Research and training sites that imitate the Moon's surface need damp sand levelled between tests, some of them in closed halls where an engine's exhaust is not allowed. People should stay off the surface. The product is an uncrewed four-wheel rover with a dozer blade, driven by radio.

The buyer is an integrator who fits each rover to one customer's site, bolts on that customer's instruments and keeps it running with ordinary workshop tools and catalogue spares. Some customers will want the rover without its blade for a season. It is a middle-priced product: cost matters, but less than a lost test week.

The rover works in wet, gritty sand with buried stones, and travels on a trailer.

| Need | Target or limit |
|---|---|
| Volume | 5 a year |
| Own mass | 450 kg at most |
| Bolted-on payload | 275 kg |
| Push at the blade's edge, no payload | 2.2 kN, with 50 kg of sand on the blade |
| Speed at that push | 0.9 m/s |
| Blade's edge | from 70 mm below ground to 200 mm above |
| Blade angle, set by hand | 15° each way |
| Sideways blade tilt, remote | 5° each way |
| Cleared path | covers both wheel tracks at every blade angle |
| Fixed stone, 25 mm proud, met at 0.5 m/s | passed without damage |
| One wheel on a 120 mm rock | all four wheels keep their grip |
| Body kept level, fore and aft | on slopes to 8° |
| Width, length, height, at any blade setting | 2.0, 2.5, 2.0 m |
| Camera | 1.1 m up or higher, aimed to suit the site |
| Work between charges | 2 h, a third of it at full push |
| Emergency stop | on the rover and by radio; one fault must not defeat it |

# The design

**1. Grip sets the loads**

I budget 350 kg. At a friction of 0.64 the tyres slip at 350 × 9.81 × 0.64 = 2.2 kN, the push asked for. With payload the rover weighs 625 kg and can push 3.9 kN. Turning on the spot is the other drive case: dragging the laden wheels sideways takes 0.64 × 6,130 × 0.406 / 1.339 = 1.19 kN a side, or 363 N m at a 305 mm tyre.

**2. Keeping four wheels down and the blade steady**

A rigid frame lifts a wheel on a 120 mm rock, which the brief rules out. Springs soft enough to follow the rock would let the blade sink and rise with its load. So each pair of wheels sits on a rocker, and a linkage behind the body makes the rockers turn equally and oppositely.

- Each rocker's tail drives a bell crank through a short link. A screw actuator joins the two cranks, and changing its length pitches the body, so one linkage also does the levelling.
- Half the 73 mm inward stroke turns each crank about 21°. Its 280 mm arm moves the tail, 617 mm behind the pivot, by about 100 mm: nearly 10° of pitch.
- The actuator's 6 kN gives 6,000 × 100 / 280 × 0.617 × 2 = 2.6 kN m. Push and sand ask for 2,200 × 0.42 + 490 × 1.13 = 1.5 kN m, and I estimate 0.6 kN m more for the kit's own weight.
- Rubber buffers stop the rockers at 15°.

**3. One motor a side**

Steered wheels need pivots and drives of their own. Four hub motors of half the size would each leave half a side's torque unused whenever one wheel loses its grip. I steer by speed difference, with one 2 kW motor a side and both wheels chained to it.

- Motor, 24:36 belt, 30:1 planetary reducer and 15:30 chains make 90:1. 6.4 N m × 90 × 0.85 = 490 N m a side, against 336 N m for the full push and 363 N m for the laden turn.
- At 3,000 rpm the wheels turn at 33 rpm, or 1.06 m/s.
- The reducer sees 6.4 × 1.5 × 30 = 288 N m; it is rated for 300.
- If one wheel takes the whole 650 N m peak, its ANSI 50 chain pulls 650 / 0.076 = 8.6 kN, well under half its breaking load.
- A 10 N m spring-applied brake on the reducer's input holds 10 × 30 × 2 = 600 N m a side.

**4. Carrying a rocker from one side**

The rocker hangs on a 60 mm trunnion of 42CrMo4, in two flanged bronze bushes with an O-ring at each end. Half the laden weight acts 239 mm outside the sleeve: 3,066 × 0.239 = 733 N m. With its 38 mm bore the trunnion is stressed to about 41 MPa. Each axle runs in two 6207 bearings with their centres 118 mm apart, behind a double-lip seal.

The chassis is two 254 × 101.6 mm aluminium box beams and two cross beams. The depth leaves 76 mm of beam wall above and below each 101.6 mm pivot sleeve. Flush M12 nuts in the beams' tops take the payload. Being blind rivet nuts, they aren't made for lifting, so the lifting eyes have four posts of their own, tapped M16 and welded through the beams' top and bottom walls. If a sling's four legs pull unevenly and two eyes carry all, each bears (390 + 275) / 2 = 333 kg; an M16 eye bolt to DIN 580 is rated for 500 kg at 45°.

**5. Moving the edge with little change of rake**

Arms of 400 mm would swing about 39° over the 270 mm asked for, and the blade's rake with them. I pivot a steel push frame low between the wheels, 1.03 m behind the edge, where 19.5° gives 350 mm. A kit frame between the side beams, held by eight M10 bolts, carries push frame, lift actuator, control box and mast. For customers who don't need the blade, three pins free the push frame, once the tilt lead is unplugged and its ties are cut. The rest stays, because the rover can't run without the control box.

- The lift actuator acts 489 mm from the pivot. Push and sand load it with (2,200 × 0.205 + 490 × 1.03) / 0.489 = 1.95 kN. With the kit's own weight I estimate 3.2 kN, and 3.6 kN at full depth, of its 4 kN. The kit must be weighed before release; if it takes the load past 4 kN, a 6 kN actuator has to go in.
- Its lower pin has a 30 mm slot, so the hanging blade can ride up about 60 mm over a stone.

**6. Angle by hand, tilt by motor**

A sector plate turns on a vertical swivel and locks in five notches, 10° apart. At 10°, a full push on the trailing end puts 2,200 × 1.01 / 0.161 = 13.8 kN on the lock's 16 × 7.9 mm tongue: 109 MPa in shear. At 20° a fixed stop helps it. The lever is wear steel, so that the notches don't bruise it.

Tilt turns on one central pin, with acetal pads 250 mm each side to take uneven push. The 6 kN tilt actuator, 345 mm off centre, gives 2.1 kN at the blade's end. It hangs in an upright 66.5 mm ahead of its bolts, whose pull comes to 6,000 × 92.3 / 25.8 = 21.5 kN. A steel backing plate carries that out to the hinge tube's side walls.

**7. Meeting a buried stone**

A shear pin would stop the work at every stone. The blade instead hinges 125 mm above its edge, held shut by two tension springs. The working push needs 2,200 × 0.125 = 275 N m, and the sand 490 × 0.045 = 22 N m more. The springs, stretched 140 mm, give 2 × (265 + 7.5 × 140) × 0.1235 = 325 N m, trimmed by their bolts. As the blade opens by 60° their arm shrinks from 124 to 24 mm, so it breaks away cleanly. The edge dips 8 mm, then ends 23 mm higher.

**8. Power, stop and leads**

Two 25.6 V, 75 Ah batteries in series hold 3.84 kWh. They sit low between the cross beams, under a deck with the power electronics. Separate converters feed the actuators (24 V) and the electronics (12 V). The button on the control box, the radio receiver and a watchdog each reach a safety relay on two channels; it drops the contactor, the motors' torque and the brakes' supply. From the left that button is a reach of 1.1 m, so a second one sits on the radio's stand, 0.4 m in from the left tyres' outside. Its two contacts are in series with the receiver's.

Each rocker's brake lead is clipped on both sides of the moving joint; its motor lead is held by the motor's gland and a clip on the chassis. Both hang slack between. The tilt lead is tied along a push arm.

**9. Five a year: no moulds, no dies**

- Plates, brackets and sheet boxes are laser-cut and bent, so they keep to stock gauges and simple folds.
- Frames are sawn tube, welded; bores that must line up are finished after welding.
- Rocker cases are routed from plate, so each is an open tray with a flat cover.
- Shafts are turned from pre-hardened bar, which avoids distortion from later hardening.
- The camera's housing and shroud are sintered nylon.
- Wheels, tyres, motors, reducers, brakes, bearings, chains, actuators, batteries and controllers are bought.

**Putting it together**

1. Weld the chassis, bore its sleeves, press in the bushes.
2. Build axles, reducer and chains on each rocker cover; close the case with the chain shoes backed off.
3. Slide in the trunnions and lock their nuts; add motors, belts, brakes and caps.
4. Fit cranks, links and pitch actuator.
5. Fit batteries, then the deck, the radio and the left stop button.
6. Bolt on the kit frame; add lift actuator, push frame, hinge frame, tilt beam, upright and blade.
7. Fit control box, mast and head, then wheels and leads.

**Keeping it running**

- Chain slack is felt through a port in the case and set by an outside screw.
- With its plugs out and the two battery leads taken off their studs, the deck lifts off over them; charging needs no dismantling. The leads stay live, so safe servicing is missed: their lugs must give way to touch-proof plugs, which have to be chosen and given room; the deck's hole may have to grow.
- Eight bolts free the wear bar.
- The brakes' hand releases lie under the drive caps, two screws each, so towing a dead rover takes a hex key.

**Check against the brief**

- Volume: met; nothing needs a mould or die.
- Mass: 350 kg budgeted; a fuller estimate is 390 kg. To be weighed.
- Payload: the trunnions hold it at rest and the drives can turn it; jolts are to be tested. The gap between the power deck's leads and the control box shelf is only about 200 mm, so larger loads need risers.
- Push with sand: the drive meets it; the springs' margin is small, to be tested. The grip isn't shown: 2.2 kN takes a friction of 0.58 at 390 kg. If a pull test on damp sand gives less, ballast must make it up; at the 450 kg limit 0.50 is enough. A laden rover can push hard enough to trip the blade.
- Speed: to be tested. The wheels run at 1.06 m/s, which leaves 15% for slip.
- Edge: met, 84 mm below to 267 mm above.
- Angle and tilt: met, 20° and 6°.
- Cleared path: met at every angle with the blade level. At 20° the leading end of a 1.8 m blade would leave about 55 mm of one track uncovered. That takes 55 / cos 20° = 59 mm more at each end, so the blade is 1.94 m wide, which leaves 11 mm to spare at each end. The edge lies 241 mm below the tilt pin, so 6° of tilt draws the lowered end in by 241 × sin 6° + 970 × (1 − cos 6°) = 31 mm, and at 20° that would bare nearly 20 mm of the track. There the driver may therefore lower the leading end by 2° at most, which takes 9 mm. To end that limit, the outer notches and the stops must move in to the 15° asked for, where full tilt leaves about 30 mm to spare. The 10° notches must then move in to 7.5°, or only 5 mm of steel would stand between them and the outer ones.
- Stone: to be tested, and probably missed at 0.5 m/s. I expect a stall there at a friction of 0.8 or less, and I reckon with 0.64. So on a stall the driver must back off, lift the edge over the stone and drive on; whether the camera's picture shows the stall before the tyres dig in is to be tested, and that strip needs a second pass. So the need stays open: the blade must get a release that lets go in a stall, unless the buyer, still to be asked, can live with the second pass. The tripped edge should clear the tyres by 26 mm, also to be tested.
- Rock: met; even at full pitch 5° of swing is left on each side, 812 × sin 10° = 141 mm.
- Levelling: met, about 10°.
- Size: met. The blade is 455 mm high, which makes 1.94 × cos 6° + 0.455 × sin 6° = 1.98 m of width at full tilt; about 2.2 m long at full angle, 1.71 m to the whip's tip.
- Camera: height met, 1.26 m. It is clamped toward the right rear and doesn't show the blade until it is turned; the lead's slack for that is to be tested.
- Two hours: to be tested. Full push for 40 minutes takes about 2.2 kWh and leaves 1.6 kWh.
- Stop: for the wheels, torque-off and contactor back each other up, to be tested. Missed for the lift, tilt and pitch actuators, which only the contactor cuts off: if its contacts weld, they stay live. A second contactor, dropped and monitored by the safety relay, must cut their 24 V supply. The power deck is full, so its place and its leads have to be worked out. There is a button on each side.
- Wet grit: not shown. Axles and rockers are sealed, but swivel, tilt pin and cranks have only grease, and the lift and trip hinges only self-lubricating bushes; if a run in wet sand wears them, they need seals too.
- Trailer: the lashings' pull on the four lifting posts has yet to be worked out.
- Catalogue spares: missed for the wear bar, chain shoes, tilt pads, gaskets and the bronze bushes of rockers, cranks and tilt pin, which are made to drawing; a spare set must go with each rover.
- Cost: not costed; the parts list has to be priced before release.

**Next steps**

The model that follows doesn't have the second contactor, the battery leads' plugs and the 15° notches and stops yet. Its release waits for 1; 2 must be settled before the first delivery.

1. Draw the second contactor, the plugs and the 15° notches and stops; test them, the whole stop circuit and the lifting posts. Weigh the kit and price the parts list.
2. Try the stall on a fixed stone and put the second pass to the buyer; if it won't do, draw the release.

design.py (build123d, millimetres) builds the pieces and their assembly, and ends with product, the parts list, where each made piece names the folder of its shop programs. Its other words: bodies: what moves as one, the first standing still; joins: how the copies of a body hold; joints: a tree, each at 0 in the pose drawn; stops: copies that meet at the end of a range; loops: pins that close a linkage; couples: gears, screws, belts and cables; rolls: how it runs on the floor; springs: their two ends; cables: drawn only; order: each copy with the way it comes from, and how far; show: about six seconds of the product at work; along: threaded on before the wire is fixed; digs: goes into the ground; carries: the load of its use; yearly: how many are made in a year; spec: the ratings, loads, sizes and flows of such a product; drives: what moves each axis; tools: tool points with their payload. Part 1 of 5:

FILE: design.py
"""Four-wheel skid-steer rover with rocker suspension and a dozer blade. X forward, Y left, Z up; the origin is on the ground under the rocker axis."""

from functools import cache
from math import acos, asin, atan2, cos, degrees, dist, hypot, pi, radians, sin, tan

from build123d import *


# Stock: gauge sheet and inch plate, named by the nearest millimetre
THIN, T2, T3, T5, T6, T8, T10, T13, T16 = 1.52, 2.28, 3.04, 4.76, 6.35, 7.94, 9.53, 12.7, 15.88
BEND_R, PLATE_BEND_R = 3, 6.35
WELD_GAP, WELD_LAND, WELD_PLAY, END_FLOAT = 0.2, 6, 0.6, 0.4

# Wheels
TYRE_R, RIB_HIGH, TYRE_RIBS = 305, 9, 24
RIM_R, RIM_HALF, RIM_WALL = 101.6, 95, 3
STUDS, STUD_CIRCLE, HUB_PILOT = 5, 114.3, 62  # wheel face 5 x 114.3, M12
AXLE_X, AXLE_DROP = 406, 116
PIVOT_Z = TYRE_R + AXLE_DROP

# Chassis
BEAM_HIGH, BEAM_WIDE, BEAM_OUT, BEAM_REAR, BEAM_FRONT = 254, 101.6, 425, -555, 650
BEAM_IN, BEAM_Y, BEAM_TOP = BEAM_OUT - BEAM_WIDE, BEAM_OUT - BEAM_WIDE / 2, PIVOT_Z + BEAM_HIGH / 2
CROSS_WIDE, BAY_X, CROSS_STEP = 50.8, -357, 167  # battery bay between two cross beams
CROSS_REAR_X, CROSS_FRONT_X = BAY_X - CROSS_STEP, BAY_X + CROSS_STEP
SLEEVE_D, SLEEVE_BORE, SLEEVE_IN, SLEEVE_OUT = 101.6, 70, 317, 430
INSERT_D, INSERT_LONG = 44, 28
FOOT_X, FOOT_LONG, FOOT_LEG, FOOT_DROP, FOOT_TOE = (378, 596), 110, 50.8, 31, 36
KIT_BOLTS = [(110, -85), (110, 85)]  # x, and height above the rocker axis
MAST_BOLTS = [(x, 0) for x in FOOT_X]
BUMP_X, BUMP_Y, BUMP_D, BUMP_HIGH = (385, -385), 473, 60, 35  # the buffers lie behind the tyres
LOAD_X, LOAD_NUT = (-105, 45), (12, 16, 22)  # flush nuts for the payload
EYE_X, EYE_POST_D, EYE_THREAD = (-520, 600), 38.1, 30  # posts for lifting and towing eyes, M16

# Rocker; sizes along its axis count from the rover's centre plane
ROCKER_SWING = 15
PIVOT_D, BUSH_FLANGE, TRUNNION_FLANGE, TRUNNION_PILOT, TRUNNION_CIRCLE = 60, 3, 10, 50, 104  # pivot 60 H8/f7
CASE_IN, CASE_DEEP, CASE_FLOOR, CASE_WALL = SLEEVE_OUT + BUSH_FLANGE + TRUNNION_FLANGE, 60, 9, 12
CASE_MID_R, CASE_END_R, CASE_ARCH_R, CASE_ARCH_Z = 92, 99, 150, -255
GASKET, GASKET_SET, COVER_THREAD, DOWEL_DEEP = 1, 0.8, 13, 11
COVER_OUT = CASE_IN + CASE_DEEP + GASKET_SET + T10
ARM_SLOPE = -degrees(atan2(AXLE_DROP, AXLE_X))
FILLER_AT, PORT_AT, PORT_D, CASE_CLIP_BACK = 150, 240, 27, 315  # ports and clip
CASE_MID = (CASE_FLOOR + CASE_DEEP + GASKET_SET) / 2
TRUNNION_END, TRUNNION_BORE, TRUNNION_BORE_DEEP = 294, 38, 78
GREASE_AT, GREASE_WAY, GREASE_DEEP, GREASE_GROOVE = 17, 9, 64, (4, 1)
SENSOR_AT, SENSOR_SCREWS, SENSOR_STUB, COUPLING_AT, COUPLING_SCREW = 262, [(92, -12), (92, 12)], 9, 281, 7.5
AXLE_NUT, PIVOT_NUT = (30, 45, 7), (55, 75, 11)  # DIN 981 KM6 and KM11
AXLE_LOCK, PIVOT_LOCK, LOCK_SLOT_DEEP = (38, 49, 1.25, 5), (67, 81, 1.5, 8), 2.8  # DIN 5406 MB6 and MB11: ring, tips, thickness, tongue

# Axles and chains; sizes along the axles count from the cover's outer face
BEARING_BORE, BEARING_D, BEARING_WIDE, BEARING_AT = 35, 72, 17, (-9, 109)
CARRIER_PILOT, CARRIER_CIRCLE, CARRIER_LONG = 90, 116, 137
SEAL_AT, SEAL_BORE, COLLAR_END = 128, 42, 138
SEAT_D, SEAT_FLATS, SEAT_PLAY, HUB_BORE = 34.4, 30.16, 0.04, 30.5  # hub and sprocket sit on 1 3/16 inch hexagons
HUB_FACE, HUB_END, WHEEL_MID, AXLE_THREAD = 189, 193, 156, 9.5
SPROCKET_AT, SPROCKET_LONG, TOOTH_WIDE = -34, 33, 8.6
SPROCKET_IN, SPROCKET_OUT, CHAIN_STEP = SPROCKET_AT - SPROCKET_LONG / 2, SPROCKET_AT + SPROCKET_LONG / 2, (SPROCKET_LONG - TOOTH_WIDE) / 2
CHAIN_PITCH, ROLLER_D, LINK_HIGH, CHAIN_LINKS, DRIVE_TEETH, AXLE_TEETH = 15.875, 10.16, 14.4, 76, 15, 30  # ANSI 50
SHOE_BACK, SHOE_DROP, SHOE_R, SHOE_HIGH, SHOE_WIDE, SHOE_SOCKET, JACK_LONG = 172, 54, 60, 24, 51, 15, 70  # from the axle, along and toward the lower wall
AXLE_ENDS = SPROCKET_IN - AXLE_THREAD, HUB_END + AXLE_THREAD
FLATS_END, AXLE_SLOT, PIVOT_SLOT = (SPROCKET_OUT + 1, COLLAR_END + 1), 10, 15.5
SPLINE = (6, 26, 32, 6)  # ISO 14: count, root, tips, width

# Drive: motor, toothed belt 24:36, planetary reducer 30:1, chains 15:30, 90:1 in all
REDUCER_RATIO, REDUCER_LONG, REDUCER_PILOT, REDUCER_CIRCLE = 30, 197, 80, 120
INPUT_D, INPUT_FACE, INPUT_DEEP, INPUT_BEARING = 19, REDUCER_LONG + 3.5, 40, (20, 42, 12)  # bearing 6004
JOURNAL_D, PULLEY_KEY, BRAKE_KEY = INPUT_BEARING[0], (6, 6, 16), (6, 6, 12)  # DIN 6885 B
MOTOR_D, MOTOR_LONG, MOTOR_DROP, MOTOR_SLIDE = 130, 181, 151.2, 2
FACE_PILOT, FACE_CIRCLE, FACE_THREAD, MOTOR_SHAFT = 80, 100, 14, 40  # IEC 60072 frame 80, face B14, M6
BELT_CASE_R, BELT_CASE_DEEP, BELT_CASE_WALL = 70, 50, 10
BELT_PITCH, MOTOR_TEETH, INPUT_TEETH, PULLEY_AT, PULLEY_WIDE, BELT_WIDE = 8, 24, 36, REDUCER_LONG + 19, 24, 20
BELT_COVER_AT, BELT_COVER, BELT_COVER_THREAD, BELT_DOWEL_DEEP = REDUCER_LONG + BELT_CASE_DEEP + GASKET_SET, T6, 12, 10
SEAT_AT, SEAT_PILOT, SPIGOT_D, SPIGOT_HIGH, SPIGOT_RIM = BELT_COVER_AT + BELT_COVER, 56, 112, 12, 4
CAP_SCREW_AT, CAP_SEAL_AT, CAP_SEAL_GROOVE = 5, 12, (2.65, 1.6)
BRAKE_AT, BRAKE_D, BRAKE_LONG, BRAKE_CIRCLE, ENCODER_CIRCLE, TETHER, HUB_SCREW_AT = SEAT_AT + SPIGOT_HIGH, 90, 32, 74, 58, 0.5, 10
BRAKE_HUB, BRAKE_HUB_D = (2, 22), 36
INPUT_SPACER = (BRAKE_AT + BRAKE_HUB[0] - PULLEY_AT - PULLEY_WIDE - INPUT_BEARING[2]) / 2
INPUT_BEARING_AT = PULLEY_AT + PULLEY_WIDE + INPUT_SPACER
INPUT_KEYS = [(INPUT_D, PULLEY_KEY, INPUT_FACE - INPUT_DEEP / 2), (JOURNAL_D, PULLEY_KEY, PULLEY_AT + PULLEY_WIDE / 2), (JOURNAL_D, BRAKE_KEY, BRAKE_AT + 8)]
INPUT_THREAD, INPUT_END = (BRAKE_AT + BRAKE_HUB[1] - 0.35, BRAKE_AT + BRAKE_LONG - 0.5), BRAKE_AT + BRAKE_LONG + 15
CAP_D, CAP_LONG, CAP_END, CAP_LEAD_AT, LEAD_HOLE = 118, 74, 4, 56, 12
COIL_LEAD_AT = (20, 35)  # where the coil's two-core lead leaves the brake
CAP_SOCKET_HOLE, PLUG_LONG = 12.2, 30

# Differential: a link from each rocker's tail to a bell crank; the pitch actuator joins the cranks
CRANK_X, CRANK_Y, CRANK_Z, CRANK_TIP, CRANK_DROP = -605, 215, 485, (280, 30), 100
TAIL_X, TAIL_DROP, BALL_WIDE, BALL_SPACER, ROD_END_NECK = -617, 91, 16, 5, 36
FORK_GAP, EYE_WIDE, PIN_D, NARROW_GAP = 26, 25, 12, T8 + 2
CRANK_HUB_D, CRANK_HUB_LONG, CRANK_HUB_SEAT, CRANK_BOSS_D, CRANK_SEAT_DEEP, CRANK_THREAD, LINK_THREAD = 38, 39.7, 25, 44.45, 20, 26, 26
TAIL_Y = CASE_IN + BALL_SPACER + BALL_WIDE / 2
LINK_LONG = hypot(CRANK_X - TAIL_X, CRANK_Y + CRANK_TIP[0] - TAIL_Y, CRANK_Z + CRANK_TIP[1] - PIVOT_Z + TAIL_DROP)

# Batteries and power deck
BATTERY, BATTERY_Y, TRAY_WIDE, TRAY_DEEP, DECK_SCREW_Y, STRAP_SCREW_Y = (270, 240, 185), 160, 315, 226, (12, 280), 141
DECK_LONG, DECK_WIDE, DECK_Z = 384, 630, BEAM_TOP + T2
DECK_TOP, TRAY_FLOOR = DECK_Z + T6, DECK_Z - TRAY_DEEP + T2
PAN_X, PAN_LONG, PAN_WIDE, PAN_HIGH = -292, 245, 610, 45
PAN_FLOOR, UNIT_FOOT, UNIT_LONG, UNIT_SCREW, SWITCH_SCREW = DECK_TOP + T2, 4, 180, 100, 42
CONTROLLER_Y, CONVERTER_Y, SWITCH_Y, SWITCH_X = (-215, -75), (45, 135), 240, (-75, 0, 75)
CONTROLLER, CONVERTER, SOCKET_X, SOCKET_STEP, SIGNAL_STEP, SOCKET_HIGH = (125, 100), (80, 90), 72, 20, 45, 12
STUD_STEP, STUD_TOP, ISOLATOR_STUD_X = 15, 74, 20
DECK_HOLE, DECK_HOLE_D, WHIP_AT, ANTENNA_STUD = (-455, 10), 50, (-440, 125), 14
CHARGE_AT, CHARGE_LEAD_DROP = (-455, -160), 24
BUS_AT, BUS_STEP, BUS_HIGH, BUS_SCREW, DECK_FOOT = [(-500, -120), (-532, -120)], 24, 40, 86, 6.5  # plus and minus
RECEIVER_AT, RECEIVER_HIGH, RECEIVER_SOCKET, RECEIVER_SCREW = (-476, 220), 48, 30, 58
POLE_D, POLE_HIGH, POLE_FUSE_D, HANDLE_X = 22, 16, 36, 68
CLIP_Z, CLIP_REACH, CLIP_BAND, MOTOR_CLIP_Y, BRAKE_CLIP_Y, PITCH_CLIP_Y, TIE_X = 390, 17, 1.5, 285, 235, -170, (300, 440)
CLIP_Y = (-MOTOR_CLIP_Y, MOTOR_CLIP_Y, -BRAKE_CLIP_Y, BRAKE_CLIP_Y, PITCH_CLIP_Y)
MOTOR_LEAD, BRAKE_LEAD, PITCH_LEAD, TILT_LEAD = 13, 6, 8, 7
RADIO_X, RADIO_Y, STAND_HIGH, STAND_LONG, STAND_WIDE = -330, 380, 86, 230, 124
RADIO_AT, RADIO_SCREW, ROD_AT, STUB_AT = (35, 5), 63, (-60, -42), (-92, -44)
LEFT_STOP_AT = (-76, 25)  # the left stop button stands beside the radio
RADIO_SOCKETS = [(x, 67, 32) for x in (-13, 13, 39)]

# Blade kit
KIT_Y = BEAM_IN - WELD_LAND - THIN - T8 / 2
KIT_REAR, KIT_TOP, BRIDGE_AT, BRIDGE_D = 72, 562, (250, 450), 101.6
LIFT_X, LIFT_Z, LIFT_RANGE = 100, 205, (-7, 12.5)  # pivot of the push frame
LIFT_TOP, LIFT_LOW = (410, 775), (595, 278)
LIFT_TUBE_END = 372  # the actuator's tube stays clear of the lift lugs at full lift and float
LIFT_FLOAT, LIFT_BOSS_D, LIFT_BUSH_D = 30, 31.75, 18  # the rod's pin runs in a slot, so the edge can ride up 60
TUBE, TUBE_WALL, BIG_TUBE_WALL, TUBE_R, ARM_Y, REAR_TUBE_X, MID_TUBE_X, BRACE_X, BRACE_ANGLE = 50.8, 2.4, 3.175, 4.5, 275, 175, 600, 665, 55
SWIVEL_X, SWIVEL_STEP, SWIVEL_SWING, SECTOR_R, SWIVEL_SLEEVE_LONG, STOP_D = 832, 10, 20, 165, 58, 15.875
SWIVEL_SLEEVE_D, SWIVEL_CAP, SWIVEL_NIPPLE = 24.85, (44, 10), (-20, 42)
FRAME_END = SWIVEL_X - SWIVEL_SLEEVE_D / 2  # its corners clear the tilt beam at full angle and full tilt
FRAME_TOP = LIFT_Z + TUBE / 2
SECTOR_Z, SECTOR_TOP, SWIVEL_SLEEVE_TOP = FRAME_TOP + T10, FRAME_TOP + 2 * T10, FRAME_TOP + 3
LOCK_X, LOCK_Z, LOCK_TIP, LOCK_TIP_R, LEVER_POST, BRACKET_POST, LOCK_SPRING_Y = 671, 285, (90, 13), 7, (0, -23), (116, -15), -19.5
LOCK_SLOT = T8 + 1
LOCK_SWING = degrees(atan2(LOCK_TIP[1], LOCK_TIP[0]) + asin((LOCK_Z - SECTOR_TOP - LOCK_TIP_R) / hypot(*LOCK_TIP)))
BIG_TUBE, BIG_TUBE_R, HINGE_X, HINGE_HALF, TILT_HALF, PAD, PAD_Y, PAD_SCREW = 63.5, 6, 888.5, 410, 420, 8, 250, 22
TILT_X, TILT_Z, TILT_SWING = HINGE_X + BIG_TUBE + PAD + WELD_PLAY, SECTOR_TOP + BIG_TUBE / 2, 6
HINGE_TOP, TILT_BACK = SECTOR_TOP + BIG_TUBE, TILT_X - BIG_TUBE / 2
TILT_PIN_D, TILT_JOURNAL, TILT_SLEEVE_D, TILT_SLEEVE_BORE, TILT_SLEEVE_LONG, TILT_PIN_THREAD = 44.45, 36, 50.8, 42, 68.5, 23
TOWER_X, TOWER_Y, TOWER_GAP, TOWER_BOLT, TOWER_PIN_Z, TILT_EYE_Z, CRUSH_SLEEVE_D = 955, 345, 80, 20, 632, 338, 15.875
TOWER_WALL, TOWER_BACKING_LONG = T10, 80
TOWER_HALF = TOWER_GAP / 2 + TOWER_WALL
TOWER_HIGH, TOWER_FRONT, TOWER_LEAN, TOWER_CAP_DEEP, TOWER_CAP_SCREW, TILT_MOTOR = 332, 97, 81, 95, (70, 314), 57
TRIP_X, TRIP_Z, TRIP_SWING, RIB_BACK, SPRING_STUD_THREAD = 1085, 165, 60, 37, 19  # the tripped edge clears the tyre at full angle, tilt and lift
RAKE_AT, SPRING_TOP, SPRING_LOW, SPRING_Y = (-57, 172), (-35, 300), (-150, -65), 492  # from the trip hinge
SPRING_D, SPRING_WIRE, SPRING_PLUG, SPRING_PLUG_AT, SPRING_EYE = 75, 8, 22, 34, 25.5
ANCHOR_D, ANCHOR_HEAD, ANCHOR_FLAT, ANCHOR_SLEEVE_D, ANCHOR_SLEEVE_LONG = 25, 31.75, 12, 38.1, 62
RIB_TAIL_WAY, TRIP_STOP_R, TRIP_STOP = 208, 80, (30, 20)  # the hinge rib's tail lands flat on the stop
SPRING_RIB_Y, SPRING_STUD_D, SPRING_NECK, RIB_PLAY, RIB_BUSH = 536, 25, 21, 1, (20, 22, 10)
LUG_OUT = TILT_HALF + T13
HINGE_RIB_Y = LUG_OUT + RIB_PLAY
BLADE_WIDE, BLADE_R, BLADE_CENTRE, BLADE_ARC, BLADE_HEAD, BLADE_LIP = 1940, 370, (388, 95), (-6, 30), 20, 34  # it covers both wheel tracks at full angle
BLADE_FOOT, WEAR_LAP = 157, 50  # a steep foot keeps the edge near the plumb line of the trip hinge
RIB_Y, WEAR_WIDE, WEAR_BOLTS, WEAR_PITCH, WEAR_BOLT_AT, WEAR_BEVEL, WEAR_LAND = 150, 76, 8, 260, 27, 30, 1
WEAR_RUN_OUT = WEAR_LAND / tan(radians(WEAR_BEVEL))

# Control box
BOX_X, BOX_Y, BOX_LONG, BOX_WIDE, BOX_HIGH, LID_SKIRT, LID_PLAY = 244, -250, 336, 204, 198, 20, 0.7
MOUNT_HIGH, LID_GASKET, LID_GASKET_SET, LID_SCREW_Y, LID_SCREW_DROP, LID_SPACER = 20, 5, 3.2, 60, 8, 3
MOUNTS = [(x, y) for x in (-150, 90) for y in (-84, 84)]
EARTH_X, EARTH_Y, EARTH_Z = 135, -80, 28
BOX_Z = KIT_TOP + T6 + MOUNT_HIGH
BUTTON_AT, TOGGLE_AT, PUCK_AT = (28, -50), (10, -80), (-90, 45)
GLANDS = [*[(36 * k, 110) for k in range(-4, 5)], (90, 150), (126, 150)]  # on the inboard wall
COMPUTER_AT, DRIVER_AT, TILT_SENSOR_AT, BOARD_AT, UNIT_HOLE = (-72, -22), (83, 36), (-72, 66), (62, -38), 18
RELAY_AT, RELAY = (140, -36), (68, 40, 60)
BOARD, BOARD_HOLE, BOARD_RISE = (100, 70, 1.6), (45, 30), 10
BOARD_PLUGS = {"supply": (-29, 26), "switch": (-41, 9), "relay": (20, -27), "computer": (-27, -26)}

# Mast and head
MAST_FOOT_Y, MAST_FOOT_Z, KNEE_Z, APEX_Z = 279, PIVOT_Z - FOOT_DROP + T6, 705, 1120
LEG_D, LEG_FOOT, LEG_TOP = 25.4, Vector(FOOT_X[1] + FOOT_TOE, MAST_FOOT_Y, MAST_FOOT_Z), Vector(778, 22, APEX_Z)
STAY_D, STAY_FOOT, STAY_TOP = 22.225, Vector(FOOT_X[0] + FOOT_TOE, MAST_FOOT_Y, MAST_FOOT_Z), Vector(650, 192, KNEE_Z)
KNEE = LEG_FOOT + (LEG_TOP - LEG_FOOT) * ((KNEE_Z + T10 / 2 - MAST_FOOT_Z) / (APEX_Z - MAST_FOOT_Z))
POST_X, POST_D, POST_LONG = 800, 38.1, 165
HEAD_Z, HEAD_PAN, HEAD_REACH, HEAD_R, HEAD_RIM = 1195, -36, 140, 220, 22
HEAD_NOTCH = [(58, 128, 10), (165, 240, 10)]
CLAMP_AT, CLAMP_SCREW, CLAMP_EAR, DISH_SCREW = (-20, 85), 36, 14, 14
HOOD_DEEP, CAMERA_SCREWS = 71, [(x, y) for x in (-22, 22) for y in (15, 60)]
LEDGE_TOP, LEDGE_WIDE, LEDGE_SCREWS = 127, 160, (68, 16)


# Drawing aids

def polar(r, angle, centre=(0, 0)):
    return centre[0] + r * cos(radians(angle)), centre[1] + r * sin(radians(angle))


def bolt_circle(d, count, start=0):
    return [polar(d / 2, start + 360 * k / count) for k in range(count)]


def corners(x, y):
    return [(-x, -y), (x, -y), (x, y), (-x, y)]


def mirrored(points):
    """The points, then their mirror images across the Y axis in reverse order."""
    return [*points, *[(-p[0], *p[1:]) for p in reversed(points)]]


def heading(a, b):
    return degrees(atan2(b[1] - a[1], b[0] - a[0]))


def normals(circles):
    """The direction of the outward normal on the tangent from each circle (x, y, r) to the next; r is negative in a hollow."""
    return [heading(a, b) - degrees(acos((a[2] - b[2]) / dist(a[:2], b[:2]))) for a, b in zip(circles, circles[1:] + circles[:1])]


def wrapped(circles, plane=Plane.XY):
    """A sketch whose edge runs anticlockwise round the circles like a belt."""
    ways = normals(circles)
    with BuildSketch(plane) as sketch:
        with BuildLine():
            for k, (c, after) in enumerate(zip(circles, circles[1:] + circles[:1])):
                turn = (ways[k] - ways[k - 1]) % 360 - 360 * (c[2] < 0)
                if c[2]:
                    ThreePointArc(*[polar(c[2], ways[k - 1] + turn * f, c) for f in (0, 0.5, 1)])
                Line(polar(c[2], ways[k], c), polar(after[2], ways[k], after))
        make_face()
    return sketch.sketch


def outline(points, plane=Plane.XY):
    """A sketch through corners (x, y), or (x, y, radius) where they are rounded."""
    with BuildSketch(plane) as sketch:
        with BuildLine():
            Polyline(*[p[:2] for p in points], close=True)
        make_face()
        for x, y, r in (p for p in points if len(p) == 3):
            fillet(sketch.vertices().sort_by_distance((x, y, 0))[0], r)
    return sketch.sketch


def half_section(points):
    """The sketch (radius, z) of a turned piece."""
    return outline(points, Plane.XZ)


def strip(start, way, thick, steps, plane=Plane.XY):
    """The section of bent sheet, left of a path of lengths and bends (angle to the left, inside radius)."""
    with BuildSketch(plane) as sketch:
        with BuildLine():
            Line(start, polar(thick, way + 90, start))
            for step in steps:
                if isinstance(step, tuple):
                    angle, inside = step
                    r = inside + thick if angle > 0 else -inside
                    centre = polar(r, way + 90, start)
                    for face in (r, r - thick):
                        ThreePointArc(*[polar(face, way - 90 + angle * f, centre) for f in (0, 0.5, 1)])
                    start, way = polar(r, way - 90 + angle, centre), way + angle
                else:
                    for face in (start, polar(thick, way + 90, start)):
                        Line(face, polar(step, way, face))
                    start = polar(step, way, start)
            Line(start, polar(thick, way + 90, start))
        make_face()
    return sketch.sketch


def tube_section(wide, high, wall, r=0, plane=Plane.YZ):
    with BuildSketch(plane) as sketch:
        if r:
            RectangleRounded(wide, high, r)
            RectangleRounded(wide - 2 * wall, high - 2 * wall, r - wall, mode=Mode.SUBTRACT)
        else:
            Rectangle(wide, high)
            Rectangle(wide - 2 * wall, high - 2 * wall, mode=Mode.SUBTRACT)
    return sketch.sketch


# Features, added to the part being built

def plate(sketch, thick, mode=Mode.ADD):
    extrude(sketch, thick, dir=(0, 0, 1), mode=mode)


def block(long, wide, z0, z1, at=(0, 0), r=0, mode=Mode.ADD):
    plate(outline([(at[0] + x, at[1] + y, r)[:3 if r else 2] for x, y in corners(long / 2, wide / 2)], Plane.XY.offset(z0)), z1 - z0, mode)


def boss(d, z0, z1, at=((0, 0),), mode=Mode.ADD):
    with Locations(*[(x, y, (z0 + z1) / 2) for x, y in at]):
        Cylinder(d / 2, abs(z1 - z0), mode=mode)


def bore(d, z0, z1, at=((0, 0),)):
    boss(d, z0, z1, at, Mode.SUBTRACT)


def peg(d, start, way, long, mode=Mode.ADD):
    add(Solid.make_cylinder(d / 2, long, Plane(start, z_dir=way)), mode=mode)


def cross_hole(d, start, way, long):
    peg(d, start, way, long, Mode.SUBTRACT)


TAP_DRILL = {3: 2.5, 4: 3.3, 5: 4.2, 6: 5, 8: 6.8, 10: 8.5, 12: 10.2, 16: 14}
PITCH = {3: 0.5, 4: 0.7, 5: 0.8, 6: 1, 8: 1.25, 10: 1.5, 12: 1.75, 16: 2}


def blind_hole(d, start, way, deep):
    """A drilled hole with its 118 degree point."""
    section = Face(Wire.make_polygon([(0, 0, 0), (d / 2, 0, 0), (d / 2, 0, deep), (0, 0, deep + 0.3 * d)]))
    add(Solid.revolve(section, 360, Axis.Z).moved(Location(Plane(start, z_dir=way))), mode=Mode.SUBTRACT)


def tapped(d, start, way, deep):
    """A blind thread, drilled three pitches deeper."""
    blind_hole(TAP_DRILL[d], start, way, deep + 3 * PITCH[d])
    cross_hole(d, start, way, deep)


def countersunk(d, face, at, deep):
    """Holes for ISO 10642 screws, into the plane face."""
    with Locations(face), Locations(*at):
        CounterSinkHole((d + (1 if d > 6 else 0.6)) / 2, 1.12 * d, deep, 90)


def flange(a, b, thick, angle, leg, r=BEND_R):
    """A bend and its leg on the edge from a to b of an anticlockwise blank."""
    along = (Vector(*b) - Vector(*a)).normalized()
    end = Plane(Vector(*b), x_dir=(along.Y, -along.X, 0), z_dir=-along)
    extrude(strip((0, 0), 0, thick, [(angle, r), leg], end), dist(a, b), dir=-along)


def key_floor(d, key):
    return d / 2 - key[1] / 2 - 0.5


def shaft_slot(floor, wide, long, z):
    """Milled along a shaft from +Y, long between its round ends."""
    plane = Plane((0, floor, z), x_dir=(0, 0, 1), z_dir=(0, 1, 0))
    extrude(wrapped([(s * long / 2, 0, wide / 2) for s in (-1, 1)], plane), wide, dir=(0, 1, 0), mode=Mode.SUBTRACT)


def key_seat(d, key, z):
    shaft_slot(key_floor(d, key), key[0], key[2], z)


def lock_slot(d, tongue, end, reach):
    """For the tongue of a tab washer, open at the thread's end."""
    shaft_slot(d / 2 - LOCK_SLOT_DEEP, tongue + 1, 2 * reach, end)


def keyway_top(d, key):
    return key_floor(d, key) + key[1] + 0.3


def keyed_bore(d, key, z0, z1):
    bore(d + 0.02, z0, z1)
    block(key[0], keyway_top(d, key), z0, z1, (0, keyway_top(d, key) / 2), mode=Mode.SUBTRACT)


def hexagon(flats, z0, z1, mode=Mode.ADD):
    plate(outline(bolt_circle(flats / cos(radians(30)), 6), Plane.XY.offset(z0)), z1 - z0, mode)


def spline(play, z0, z1, mode=Mode.ADD):
    count, root, tips, wide = SPLINE
    with BuildSketch(Plane.XY.offset(z0)) as sketch:
        with PolarLocations(tips / 2, count):
            Rectangle(tips, wide + play)
        Circle((tips + play) / 2, mode=Mode.INTERSECT)
        Circle((root + play) / 2)
    plate(sketch.sketch, z1 - z0, mode)


def ring(inside, outside, long, edge=0):
    """A washer, spacer or sleeve that stands on z = 0."""
    with BuildPart() as part:
        boss(outside, 0, long)
        if inside:
            bore(inside, 0, long)
        if edge:
            chamfer(part.edges().filter_by(GeomType.CIRCLE), edge)
    return part.part


def flanged_bush(inside, outside, long, flange_d, greased=False):
    """The flange lies above z = 0, the body below."""
    a, b, c = inside / 2, outside / 2, flange_d / 2
    with BuildPart() as part:
        revolve(half_section([(a + 0.5, -long), (b - 0.5, -long), (b, 0.5 - long), (b, 0), (c, 0), (c, BUSH_FLANGE),
                              (a + 0.8, BUSH_FLANGE), (a, BUSH_FLANGE - 0.8), (a, 0.5 - long)]), Axis.Z)
        if greased:
            wide, deep = GREASE_GROOVE
            block(a + deep, wide, -long, BUSH_FLANGE, ((a + deep) / 2, 0), mode=Mode.SUBTRACT)
    return part.part


def square_tube(long):
    with BuildPart() as part:
        extrude(tube_section(TUBE, TUBE, TUBE_WALL, TUBE_R), long / 2, both=True)
    return part.part


# Standard parts

FLATS = {5: 8, 6: 10, 8: 13, 10: 16, 12: 18, 16: 24}


@cache
def cap_screw(d, long):
    head, socket = {3: (5.5, 2.5), 4: (7, 3), 5: (8.5, 4), 6: (10, 5), 8: (13, 6), 10: (16, 8), 12: (18, 10)}[d]
    with BuildPart() as part:
        boss(d, -long, 0)
        boss(head, 0, d)
        hexagon(socket, 0.45 * d, d, Mode.SUBTRACT)
    return part.part


@cache
def button_screw(d, long):
    head, socket = {4: (7.6, 2.5), 5: (9.5, 3), 6: (10.5, 4), 8: (14, 5)}[d]
    with BuildPart() as part:
        revolve(half_section([(0, -long), (d / 2, -long), (d / 2, 0), (head / 2, 0), (0.46 * head, 0.2 * d), (0.4 * d, 0.55 * d), (0, 0.55 * d)]), Axis.Z)
        hexagon(socket, 0.2 * d, d, Mode.SUBTRACT)
    return part.part


@cache
def sunk_screw(d, long):
    with BuildPart() as part:
        revolve(half_section([(0, -long), (d / 2, -long), (d / 2, -0.62 * d), (1.12 * d, 0), (0, 0)]), Axis.Z)
        hexagon(d / 2 + 1, -0.44 * d, 0, Mode.SUBTRACT)
    return part.part


@cache
def set_screw(d, long, socket):
    with BuildPart() as part:
        boss(d, -long, 0)
        chamfer(part.edges().sort_by(Axis.Z)[0], 0.5)
        hexagon(socket, -long / 2, 0, Mode.SUBTRACT)
    return part.part


@cache
def hex_bolt(d, long):
    with BuildPart() as part:
        boss(d, -long, 0)
        hexagon(FLATS[d], 0, {8: 5.3, 10: 6.4, 12: 7.5, 16: 10}[d])
    return part.part


@cache
def nut(d, high):
    with BuildPart() as part:
        hexagon(FLATS[d], 0, high)
        bore(d, 0, high)
    return part.part


@cache
def lock_nut(d):
    steel, high = {8: (6.8, 9.2), 10: (8.4, 11.4), 12: (10.8, 14.4), 16: (14.8, 19.6)}[d]
    with BuildPart() as part:
        hexagon(FLATS[d], 0, steel)
        boss(0.88 * FLATS[d], steel, high)
        bore(d, 0, high)
    return part.part


def shaft_nut(d, outside, high):
    with BuildPart() as part:
        boss(outside, 0, high)
        bore(d, 0, high)
        with PolarLocations(outside / 2, 4):
            Box(5, 6, 2 * high, mode=Mode.SUBTRACT)
    return part.part


def tab_washer(nut_size, body, tips, thick, tongue):
    """As locked: at +Y its tongue lies in the shaft's slot, and a tab is bent into the nut."""
    d, bent = nut_size[0], nut_size[1] / 2 - 2.4
    with BuildPart() as part:
        with BuildSketch():
            Circle(body / 2)
            with PolarLocations(tips / 2 - 5, 11, 120, 330):
                Rectangle(10, 5)
            Circle(d / 2 + 0.1, mode=Mode.SUBTRACT)
            with Locations((0, d / 2)):
                Rectangle(tongue, 5)
                Rectangle(5, bent - d / 2, align=(Align.CENTER, Align.MIN))
        extrude(amount=thick)
        block(5, thick, 0, thick + 4, (0, bent + thick / 2))
    return part.part


def make_grease_nipple():
    with BuildPart() as part:
        revolve(half_section([(0, -5), (3, -5), (3, 3), (2.2, 5), (3.25, 7), (3.25, 8.5), (2, 10), (0, 10)]), Axis.Z)
        hexagon(7, 0, 3)
    return part.part


def make_pivot_nipple():
    """Angled, with its head toward +Y."""
    with BuildPart() as part:
        boss(10, -5.5, 0)
        block(11, 11, 0, 13, r=1.5)
        peg(4.4, (0, 0, 8.5), (0, 1, 0), 12)
        peg(6.5, (0, 10, 8.5), (0, 1, 0), 4)
    return part.part


def clinch_nut(d):
    shank, body, high = {4: (5.4, 7.9, 2), 6: (8.7, 11, 4)}[d]
    with BuildPart() as part:
        boss(shank, -0.9, 0)
        boss(body, 0, high)
        bore(d, -0.9, high)
    return part.part


def parallel_key(key):
    with BuildPart() as part:
        with BuildSketch(Plane.ZX):
            Rectangle(key[2], key[0])
        extrude(amount=key[1])
    return part.part


def make_pin_clip():
    with BuildPart() as part:
        boss(18.5, 0, 1.1)
        bore(9, 0, 1.1)
        block(10, 7.6, 0, 1.1, (5, 0), mode=Mode.SUBTRACT)
    return part.part


def make_gland():
    with BuildPart() as part:
        revolve(half_section([(0, -8), (8, -8), (8, 5.5), (10.6, 5.5), (10.6, 19), (7.6, 25), (0, 25)]), Axis.Z)
        hexagon(19, 0, 3.5)
        bore(9, -8, 25)
    return part.part


def lead_clip(d):
    """A P-clip on z = 0; the cable runs along Y."""
    with BuildPart() as part:
        peg(d + 2 * CLIP_BAND, (0, -6, d / 2 + CLIP_BAND), (0, 1, 0), 12)
        block(CLIP_REACH + 6, 12, 0, CLIP_BAND, (CLIP_REACH / 2 + 3, 0))
        cross_hole(d, (0, -6, d / 2 + CLIP_BAND), (0, 1, 0), 12)
        bore(5.5, 0, CLIP_BAND, [(CLIP_REACH, 0)])
    return part.part


def make_cable_tie():
    """Round a push arm and the lead that lies on it."""
    round_tube = [(*c, TUBE_R) for c in corners(TUBE / 2 - TUBE_R, TUBE / 2 - TUBE_R)]
    round_tube.insert(3, (0, (TUBE + TILT_LEAD) / 2, TILT_LEAD / 2))
    with BuildPart() as part:
        plate(wrapped([(x, y, r + 1.2) for x, y, r in round_tube]), 4.8)
        block(6, 8, -1.5, 6.3, (-TUBE / 2 - 3.5, 0))
        plate(wrapped(round_tube), 4.8, Mode.SUBTRACT)
    return part.part


# Chassis

def make_side_beam():
    """Its origin is on the rocker axis; +Z is the inboard face."""
    with BuildPart() as part:
        extrude(tube_section(BEAM_HIGH, BEAM_WIDE, T5, plane=Plane.YZ.offset(BEAM_REAR)), BEAM_FRONT - BEAM_REAR)
        bore(SLEEVE_D + WELD_GAP, -BEAM_WIDE, BEAM_WIDE)
        bore(INSERT_D + WELD_GAP, 0, BEAM_WIDE, KIT_BOLTS + MAST_BOLTS)
        bore(5, 0, BEAM_WIDE, [(-x, y) for x, y in SENSOR_SCREWS])
        for x in LOAD_X:  # the lower holes drain the beam
            cross_hole(LOAD_NUT[1], (x, -BEAM_HIGH, 0), (0, 1, 0), 2 * BEAM_HIGH)
        for x in EYE_X:
            cross_hole(EYE_POST_D + WELD_GAP, (x, -BEAM_HIGH, 0), (0, 1, 0), 2 * BEAM_HIGH)
    return part.part


def make_beam_cap():
    with BuildPart() as part:
        block(BEAM_WIDE, BEAM_HIGH, 0, T5, r=2)
        bore(5, 0, T5, [(0, 10 - BEAM_HIGH / 2)])  # vent and drain
    return part.part


def cross_beam():
    """+Z faces the batteries."""
    with BuildPart() as part:
        extrude(tube_section(BEAM_HIGH, CROSS_WIDE, T6), BEAM_IN, both=True)
        bore(7, 0, CROSS_WIDE, [(0, 12 - BEAM_HIGH / 2)])  # vent and drain
        for y in sorted({y for _, y in DECK_SCREWS}):
            cross_hole(6, (y, BEAM_HIGH / 2, 0), (0, -1, 0), T6)
    return part.part


def make_front_cross_beam():
    with BuildPart() as part:
        add(cross_beam())
        bore(5, -CROSS_WIDE, 0, [(CLIP_REACH - y, CLIP_Z - PIVOT_Z) for y in CLIP_Y])
    return part.part


def make_rear_cross_beam():
    with BuildPart() as part:
        add(cross_beam())
        bore(CRANK_BOSS_D + WELD_GAP, -CROSS_WIDE, CROSS_WIDE, mirrored([(CRANK_Y, CRANK_Z - PIVOT_Z)]))
    return part.part


def make_pivot_sleeve():
    return ring(SLEEVE_BORE, SLEEVE_D, SLEEVE_OUT - SLEEVE_IN, 0.8)


def make_pivot_bush():
    """Its bore closes to size as it is pressed in."""
    return flanged_bush(PIVOT_D + 0.07, SLEEVE_BORE + 0.09, 35, 78, greased=True)


def make_pivot_seal():
    """An O-ring round the bush's flange, squeezed between the sleeve and the trunnion or thrust washer."""
    with BuildPart() as part:
        Torus(41, 2)
    return part.part


def make_beam_insert():
    with BuildPart() as part:
        boss(INSERT_D, -INSERT_LONG, 0)
        chamfer(part.edges().filter_by(GeomType.CIRCLE), 0.5)
        bore(10, -INSERT_LONG, 0)
    return part.part


def make_lifting_post():
    """Welded through the beam's top and bottom walls; the eye bolt's collar sits on its top, at z = 0."""
    with BuildPart() as part:
        boss(EYE_POST_D, -BEAM_HIGH - 2 * WELD_LAND, 0)
        chamfer(part.edges().filter_by(GeomType.CIRCLE), 0.5)
        tapped(16, (0, 0, 0), (0, 0, -1), EYE_THREAD)
    return part.part


def make_crank_boss():
    """Takes an ISO 7379 shoulder screw, 20 x 60, M16."""
    long = CROSS_REAR_X + CROSS_WIDE / 2 - CRANK_X - CRANK_HUB_LONG / 2
    with BuildPart() as part:
        boss(CRANK_BOSS_D, -long, 0)
        bore(20, -CRANK_SEAT_DEEP, 0)
        chamfer(part.edges().group_by(Axis.Z)[-1] + part.edges().group_by(Axis.Z)[0], 0.6)
        tapped(16, (0, 0, -CRANK_SEAT_DEEP), (0, 0, -1), CRANK_THREAD)
    return part.part


def make_bump_bracket():
    with BuildPart() as part:
        plate(outline(mirrored([(45, -105, 6), (45, -40, 10), (30, 31, 20)])), T16)
        bore(10, 0, T16)
    return part.part


def make_bump_stop():
    with BuildPart() as part:
        revolve(half_section([(0, -BUMP_HIGH), (BUMP_D / 2 - 3, -BUMP_HIGH, 4), (BUMP_D / 2, -4), (BUMP_D / 2, 0), (5, 0), (5, 15), (0, 15)]), Axis.Z)
    return part.part


# Rocker

def case_circles(inset=0):
    end = CASE_END_R - inset
    return [(0, 0, CASE_MID_R - inset), (-AXLE_X, -AXLE_DROP, end), (0, CASE_ARCH_Z, -CASE_ARCH_R - inset), (AXLE_X, -AXLE_DROP, end)]


def on_case_wall(run, share):
    """A point in the middle of the case's wall, part of the way along one of its straight runs."""
    circles = case_circles(CASE_WALL / 2)
    a, b = (polar(c[2], normals(circles)[run], c) for c in (circles[run], circles[(run + 1) % 4]))
    return a[0] + (b[0] - a[0]) * share, a[1] + (b[1] - a[1]) * share


def round_case_end(angles):
    return [polar(CASE_END_R - CASE_WALL / 2, ARM_SLOPE + a, (AXLE_X, -AXLE_DROP)) for a in angles]


def on_case_top(along, z):
    """The planes on the top of both arms, so far from the rocker's axis."""
    return [Plane((*polar(s * along, -s * ROCKER_SWING, polar(CASE_MID_R, 90 - s * ROCKER_SWING)), z), z_dir=(*polar(1, 90 - s * ROCKER_SWING), 0)) for s in (-1, 1)]


def under_case(back):
    """The planes on the underside of both arms, so far back from the axles."""
    foot = polar(CASE_END_R, JACK_WAY, polar(back, JACK_WAY - 90, AXLE_CENTRES[0]))
    return {s: Plane((x, y, CASE_MID), x_dir=(0, 0, 1), z_dir=(*way, 0)) for s, (x, y), way in zip((1, -1), mirrored([foot]), mirrored([polar(1, JACK_WAY)]))}


AXLE_CENTRES = mirrored([(AXLE_X, -AXLE_DROP)])
COVER_SCREWS = mirrored([on_case_wall(2, 0.15), on_case_wall(2, 0.58), *round_case_end((-90, -30, 30, 90)), *[on_case_wall(3, f) for f in (0.28, 0.56, 0.86)]])
COVER_DOWELS = mirrored([on_case_wall(3, 0.14)])
TAIL_SCREWS = round_case_end((-60, 0, 60))
JACK_WAY = normals(case_circles())[2]
JACK_FOOT = polar(SHOE_BACK, JACK_WAY - 90, AXLE_CENTRES[0])
JACKS, FILLERS, PORTS = under_case(SHOE_BACK), on_case_top(FILLER_AT, CASE_DEEP / 2), on_case_top(PORT_AT, CASE_MID)
DRAINS = [Plane((x, y - CASE_END_R, CASE_MID), z_dir=(0, -1, 0)) for x, y in AXLE_CENTRES]
CASE_CLIP_SCREWS = list(under_case(CASE_CLIP_BACK - CLIP_REACH).values())


def make_rocker_case():
    with BuildPart() as part:
        plate(wrapped(case_circles()), CASE_DEEP)
        plate(wrapped(case_circles(CASE_WALL), Plane.XY.offset(CASE_FLOOR)), CASE_DEEP, Mode.SUBTRACT)
        bore(TRUNNION_PILOT, 0, CASE_FLOOR)
        countersunk(8, Plane.XY.offset(CASE_FLOOR), bolt_circle(TRUNNION_CIRCLE, 6), CASE_FLOOR)
        for at in COVER_SCREWS:
            tapped(6, (*at, CASE_DEEP), (0, 0, -1), COVER_THREAD)
        for at in COVER_DOWELS:
            blind_hole(6, (*at, CASE_DEEP), (0, 0, -1), DOWEL_DEEP)
        for at in mirrored(TAIL_SCREWS):
            tapped(6, (*at, 0), (0, 0, 1), 15)
        # Breather and filler for fluid grease; tension screws, drains, lead clip, and the ports where the chains' slack is felt
        for d, walls in ((12, [*FILLERS, *JACKS.values(), *DRAINS]), (5, CASE_CLIP_SCREWS), (PORT_D, PORTS)):
            for wall in walls:
                cross_hole(d, wall.origin + wall.z_dir, -wall.z_dir, CASE_WALL + 2)
    return part.part


def make_rocker_gasket():
    with BuildPart() as part:
        plate(wrapped(case_circles()), GASKET)
        plate(wrapped(case_circles(CASE_WALL)), GASKET, Mode.SUBTRACT)
        bore(6.6, 0, GASKET, COVER_SCREWS + COVER_DOWELS)
    return part.part


def make_rocker_cover():
    """Its inner face is up."""
    inner = Plane.XY.offset(T10)
    with BuildPart() as part:
        plate(wrapped(case_circles()), T10)
        bore(REDUCER_PILOT, 0, T10)
        bore(CARRIER_PILOT, 0, T10, AXLE_CENTRES)
        bore(6.6, 0, T10, COVER_SCREWS)
        bore(6, 0, T10, COVER_DOWELS)
        countersunk(10, inner, bolt_circle(REDUCER_CIRCLE, 4, 45), T10)
        countersunk(8, inner, [(x + u, y + v) for x, y in AXLE_CENTRES for u, v in bolt_circle(CARRIER_CIRCLE, 4, 45)], T10)
    return part.part


def make_trunnion():
    """Its flange bears on the case at z = 0; the stub at its inner end turns the angle sensor."""
    journal, pilot = PIVOT_D / 2 - 0.03, TRUNNION_PILOT / 2 - 0.04
    shoulder, end = SLEEVE_IN - BUSH_FLANGE - END_FLOAT - CASE_IN, TRUNNION_END - CASE_IN
    with BuildPart() as part:
        revolve(half_section([(0, end - SENSOR_STUB), (2.5, end - SENSOR_STUB), (3, end - SENSOR_STUB + 0.5), (3, end),
                              (26, end), (27.5, end + 1.5), (27.5, shoulder - 4), (26, shoulder - 4), (26, shoulder), (journal - 0.5, shoulder),
                              (journal, shoulder + 0.5), (journal, -TRUNNION_FLANGE), (62, -TRUNNION_FLANGE), (62, 0), (pilot, 0), (pilot, 5),
                              (pilot - 1, 6), (0, 6)]), Axis.Z)
        bore(TRUNNION_BORE, 6 - TRUNNION_BORE_DEEP, 6)
        bore(8, -TRUNNION_FLANGE, 0, bolt_circle(TRUNNION_CIRCLE, 6))
        lock_slot(PIVOT_NUT[0], PIVOT_LOCK[3], end, PIVOT_SLOT)
        # The grease way opens between the two bushes
        blind_hole(GREASE_WAY, (GREASE_AT, 0, end), (0, 0, 1), GREASE_DEEP)
        bore(10, end, end + 8, [(GREASE_AT, 0)])
        cross_hole(4, (GREASE_AT, 0, end + GREASE_DEEP - 3), (1, 0, 0), PIVOT_D / 2)
    return part.part


def make_thrust_washer():
    return ring(55.4, 90, T5)


def make_breather():
    with BuildPart() as part:
        revolve(half_section([(0, -12), (6, -12), (6, 14), (11, 14), (11, 30, 4), (0, 30)]), Axis.Z)
        hexagon(17, 0, 7)
    return part.part


def make_sensor_bracket():
    """A Z that stands on the side beam, at z = 0, and reaches over the trunnion's end."""
    rise = BEAM_IN - SENSOR_AT
    with BuildPart() as part:
        extrude(strip((-20, rise), 0, T2, [84, (-90, BEND_R), rise - 2 * BEND_R - T2, (90, BEND_R), 32], Plane.XZ), 21, both=True)
        bore(10.2, rise, rise + T2)
        bore(6.6, 0, T2, SENSOR_SCREWS)  # room to centre the sensor on the trunnion
    return part.part


def make_angle_sensor():
    with BuildPart() as part:
        boss(28, 0, 20)
        boss(10, -8, 0)
        peg(9, (0, 0, 11), (0, 1, 0), 24)
        bore(6.1, -8, 8)
    return part.part


def make_sensor_coupling():
    """A bellows between two hubs; it takes up the trunnion's play and end float."""
    half = [(3.02, 11), (8, 11), (8, 4), (5.5, 3), (7.5, 1.5)]
    with BuildPart() as part:
        revolve(half_section([*half, (5.5, 0), *[(r, -z) for r, z in reversed(half)]]), Axis.Z)
        for s in (-1, 1):
            cross_hole(3, (0, 0, s * COUPLING_SCREW), (0, 1, 0), 9)
    return part.part


def make_tail_lug():
    with BuildPart() as part:
        plate(wrapped([(*TAIL_SCREWS[0], 13), (-TAIL_X, -TAIL_DROP, 18), (*TAIL_SCREWS[2], 13)]), T8)
        bore(6.6, 0, T8, TAIL_SCREWS)
        bore(12.2, 0, T8, [(-TAIL_X, -TAIL_DROP)])
    return part.part


# Axles and wheels

def make_bearing_carrier():
    seat, pilot, (inner, outer) = BEARING_D / 2 - 0.01, CARRIER_PILOT / 2 - 0.03, BEARING_AT
    with BuildPart() as part:
        revolve(half_section([(seat + 0.6, inner), (pilot - 0.8, inner), (pilot, inner + 0.8), (pilot, 0), (69, 0), (69, 13), (68, 14), (50, 14), (44, 26),
                              (44, CARRIER_LONG - 1), (43, CARRIER_LONG), (seat + 0.6, CARRIER_LONG), (seat, CARRIER_LONG - 1), (seat, outer - 0.2),
                              (32, outer - 0.2), (32, inner + BEARING_WIDE), (seat, inner + BEARING_WIDE), (seat, inner + 1)]), Axis.Z)
        bore(8, 0, 14, bolt_circle(CARRIER_CIRCLE, 4, 45))
    return part.part


def make_axle():
    seat, journal, collar, shoulder = SEAT_D / 2, BEARING_BORE / 2 + 0.005, SEAL_BORE / 2, BEARING_AT[1] + BEARING_WIDE

    def threaded_end(face, way):  # M30 x 1.5, with its relief under the hub
        return [(r, face + way * z) for r, z in ((0, AXLE_THREAD), (14, AXLE_THREAD), (15, AXLE_THREAD - 1), (15, -0.35), (13.8, -0.35), (13.8, -3.5),
                                                 (seat - 1, -3.5), (seat, -4.5))]

    with BuildPart() as part:
        revolve(half_section([*threaded_end(SPROCKET_IN, -1), (seat, BEARING_AT[0] + 0.2), (journal, BEARING_AT[0] + 1.7), (journal, shoulder),
                              (collar - 0.6, shoulder), (collar, shoulder + 1.5), (collar, COLLAR_END), (seat, COLLAR_END), *threaded_end(HUB_END, 1)[::-1]]), Axis.Z)
        for end, run_out in zip(AXLE_ENDS, FLATS_END):
            with BuildSketch(Plane.XY.offset(run_out)):
                Circle(SEAT_D)
                RegularPolygon((SEAT_FLATS - SEAT_PLAY) / 2, 6, major_radius=False, mode=Mode.SUBTRACT)
            extrude(amount=end - run_out, mode=Mode.SUBTRACT)
            lock_slot(AXLE_NUT[0], AXLE_LOCK[3], end, AXLE_SLOT)
    return part.part


def make_bearing_spacer():
    return ring(BEARING_BORE + 0.4, 44, BEARING_AT[1] - BEARING_AT[0] - BEARING_WIDE, 0.5)


def make_sprocket_spacer():
    return ring(SEAT_D + 0.2, 44, BEARING_AT[0] - SPROCKET_OUT, 0.5)


def make_dirt_shield():
    return ring(SEAT_D + 0.3, 88, THIN)


def make_wheel_hub():
    back, seat, pilot = COLLAR_END + THIN, HUB_BORE / 2, HUB_PILOT / 2 - 0.1
    with BuildPart() as part:
        revolve(half_section([(seat + 1.5, back), (27, back), (28, back + 1), (28, HUB_FACE - 20), (36, HUB_FACE - 12), (69, HUB_FACE - 12), (69, HUB_FACE),
                              (pilot, HUB_FACE), (pilot, HUB_END - 0.8), (pilot - 0.8, HUB_END), (seat + 0.5, HUB_END), (seat, HUB_END - 0.5), (seat, back + 1.5)]), Axis.Z)
        hexagon(SEAT_FLATS, back, HUB_END, Mode.SUBTRACT)
        bore(12, HUB_FACE - 12, HUB_FACE, bolt_circle(STUD_CIRCLE, STUDS))
    return part.part


def make_rim():
    """An 8 inch drop-centre rim; z = 0 is the wheel's middle plane."""
    outside = [(88, 40), (RIM_R, 60), (RIM_R, RIM_HALF), (114, RIM_HALF), (117, RIM_HALF + 7)]
    inside = [(88 - RIM_WALL, 41), (RIM_R - RIM_WALL, 61), (RIM_R - RIM_WALL, RIM_HALF + RIM_WALL), (112, RIM_HALF + RIM_WALL), (114, RIM_HALF + 8)]
    half = outside + inside[::-1]
    disc = HUB_FACE - WHEEL_MID
    with BuildPart() as part:
        revolve(half_section(half + [(r, -z) for r, z in reversed(half)]), Axis.Z)
        boss(173, disc, disc + 4)
        bore(HUB_PILOT, disc, disc + 4)
        bore(13, disc, disc + 4, bolt_circle(STUD_CIRCLE, STUDS))
        peg(8, (0, 93, 51), (0, -0.5, 1), 34)  # valve
    return part.part

def make_tyre():
    carcass = [(114, RIM_HALF), (150, 118), (198, 128), (247, 112), (278, 76), (292, 36)]
    bead = RIM_R - 2  # stretched onto the rim
    lining = [(bead, RIM_HALF - 14), (150, 109), (198, 120), (242, 105), (271, 72), (284, 35)]
    crown = TYRE_R - RIB_HIGH
    # A chevron rib from its point to the sidewall: share of the carcass line, degrees swept back, height
    rib = [(0, 0, RIB_HIGH), (0.03, 2.5, RIB_HIGH), (0.075, 9, RIB_HIGH), (0.125, 13, RIB_HIGH), (0.18, 14.5, RIB_HIGH), (0.24, 17, 7), (0.3, 21, 2)]
    with BuildPart() as part:
        with BuildSketch(Plane.XZ):
            with BuildLine():
                skin = Spline(*[(r, -z) for r, z in carcass], (crown, 0), *carcass[::-1])
                Spline(*[(r, -z) for r, z in lining], (crown - 8, 0), *lining[::-1])
                for s in (-1, 1):
                    Polyline((carcass[0][0], s * RIM_HALF), (bead, s * RIM_HALF), (bead, s * lining[0][1]))
            make_face()
        revolve(axis=Axis.Z)
        sections = []
        for share, sweep_back, high in [(-f, a, h) for f, a, h in rib[:0:-1]] + rib:
            at, along = skin @ (0.5 + share), skin % (0.5 + share)
            foot, out = Vector(at.X, 0, at.Y), Vector(along.Y, 0, -along.X)
            points = [foot + out * h + Vector(0, w, 0) for w, h in ((-12, -3), (12, -3), (5, high), (-5, high))]
            sections.append(Wire.make_polygon(points).rotate(Axis.Z, sweep_back))
        with PolarLocations(0, TYRE_RIBS):
            add(Solid.make_loft(sections))
    return part.part


# Chains

def pitch_radius(teeth):
    return CHAIN_PITCH / 2 / sin(pi / teeth)


def sprocket_outline(teeth, z):
    """A gap between two teeth lies on +Y."""
    r, step = pitch_radius(teeth), 360 / teeth
    return wrapped([c for k in range(teeth) for c in ((*polar(r, 90 + k * step), -ROLLER_D / 2 - 0.08), (*polar(r + 2.6, 90 + (k + 0.5) * step), 1.2))], Plane.XY.offset(z))
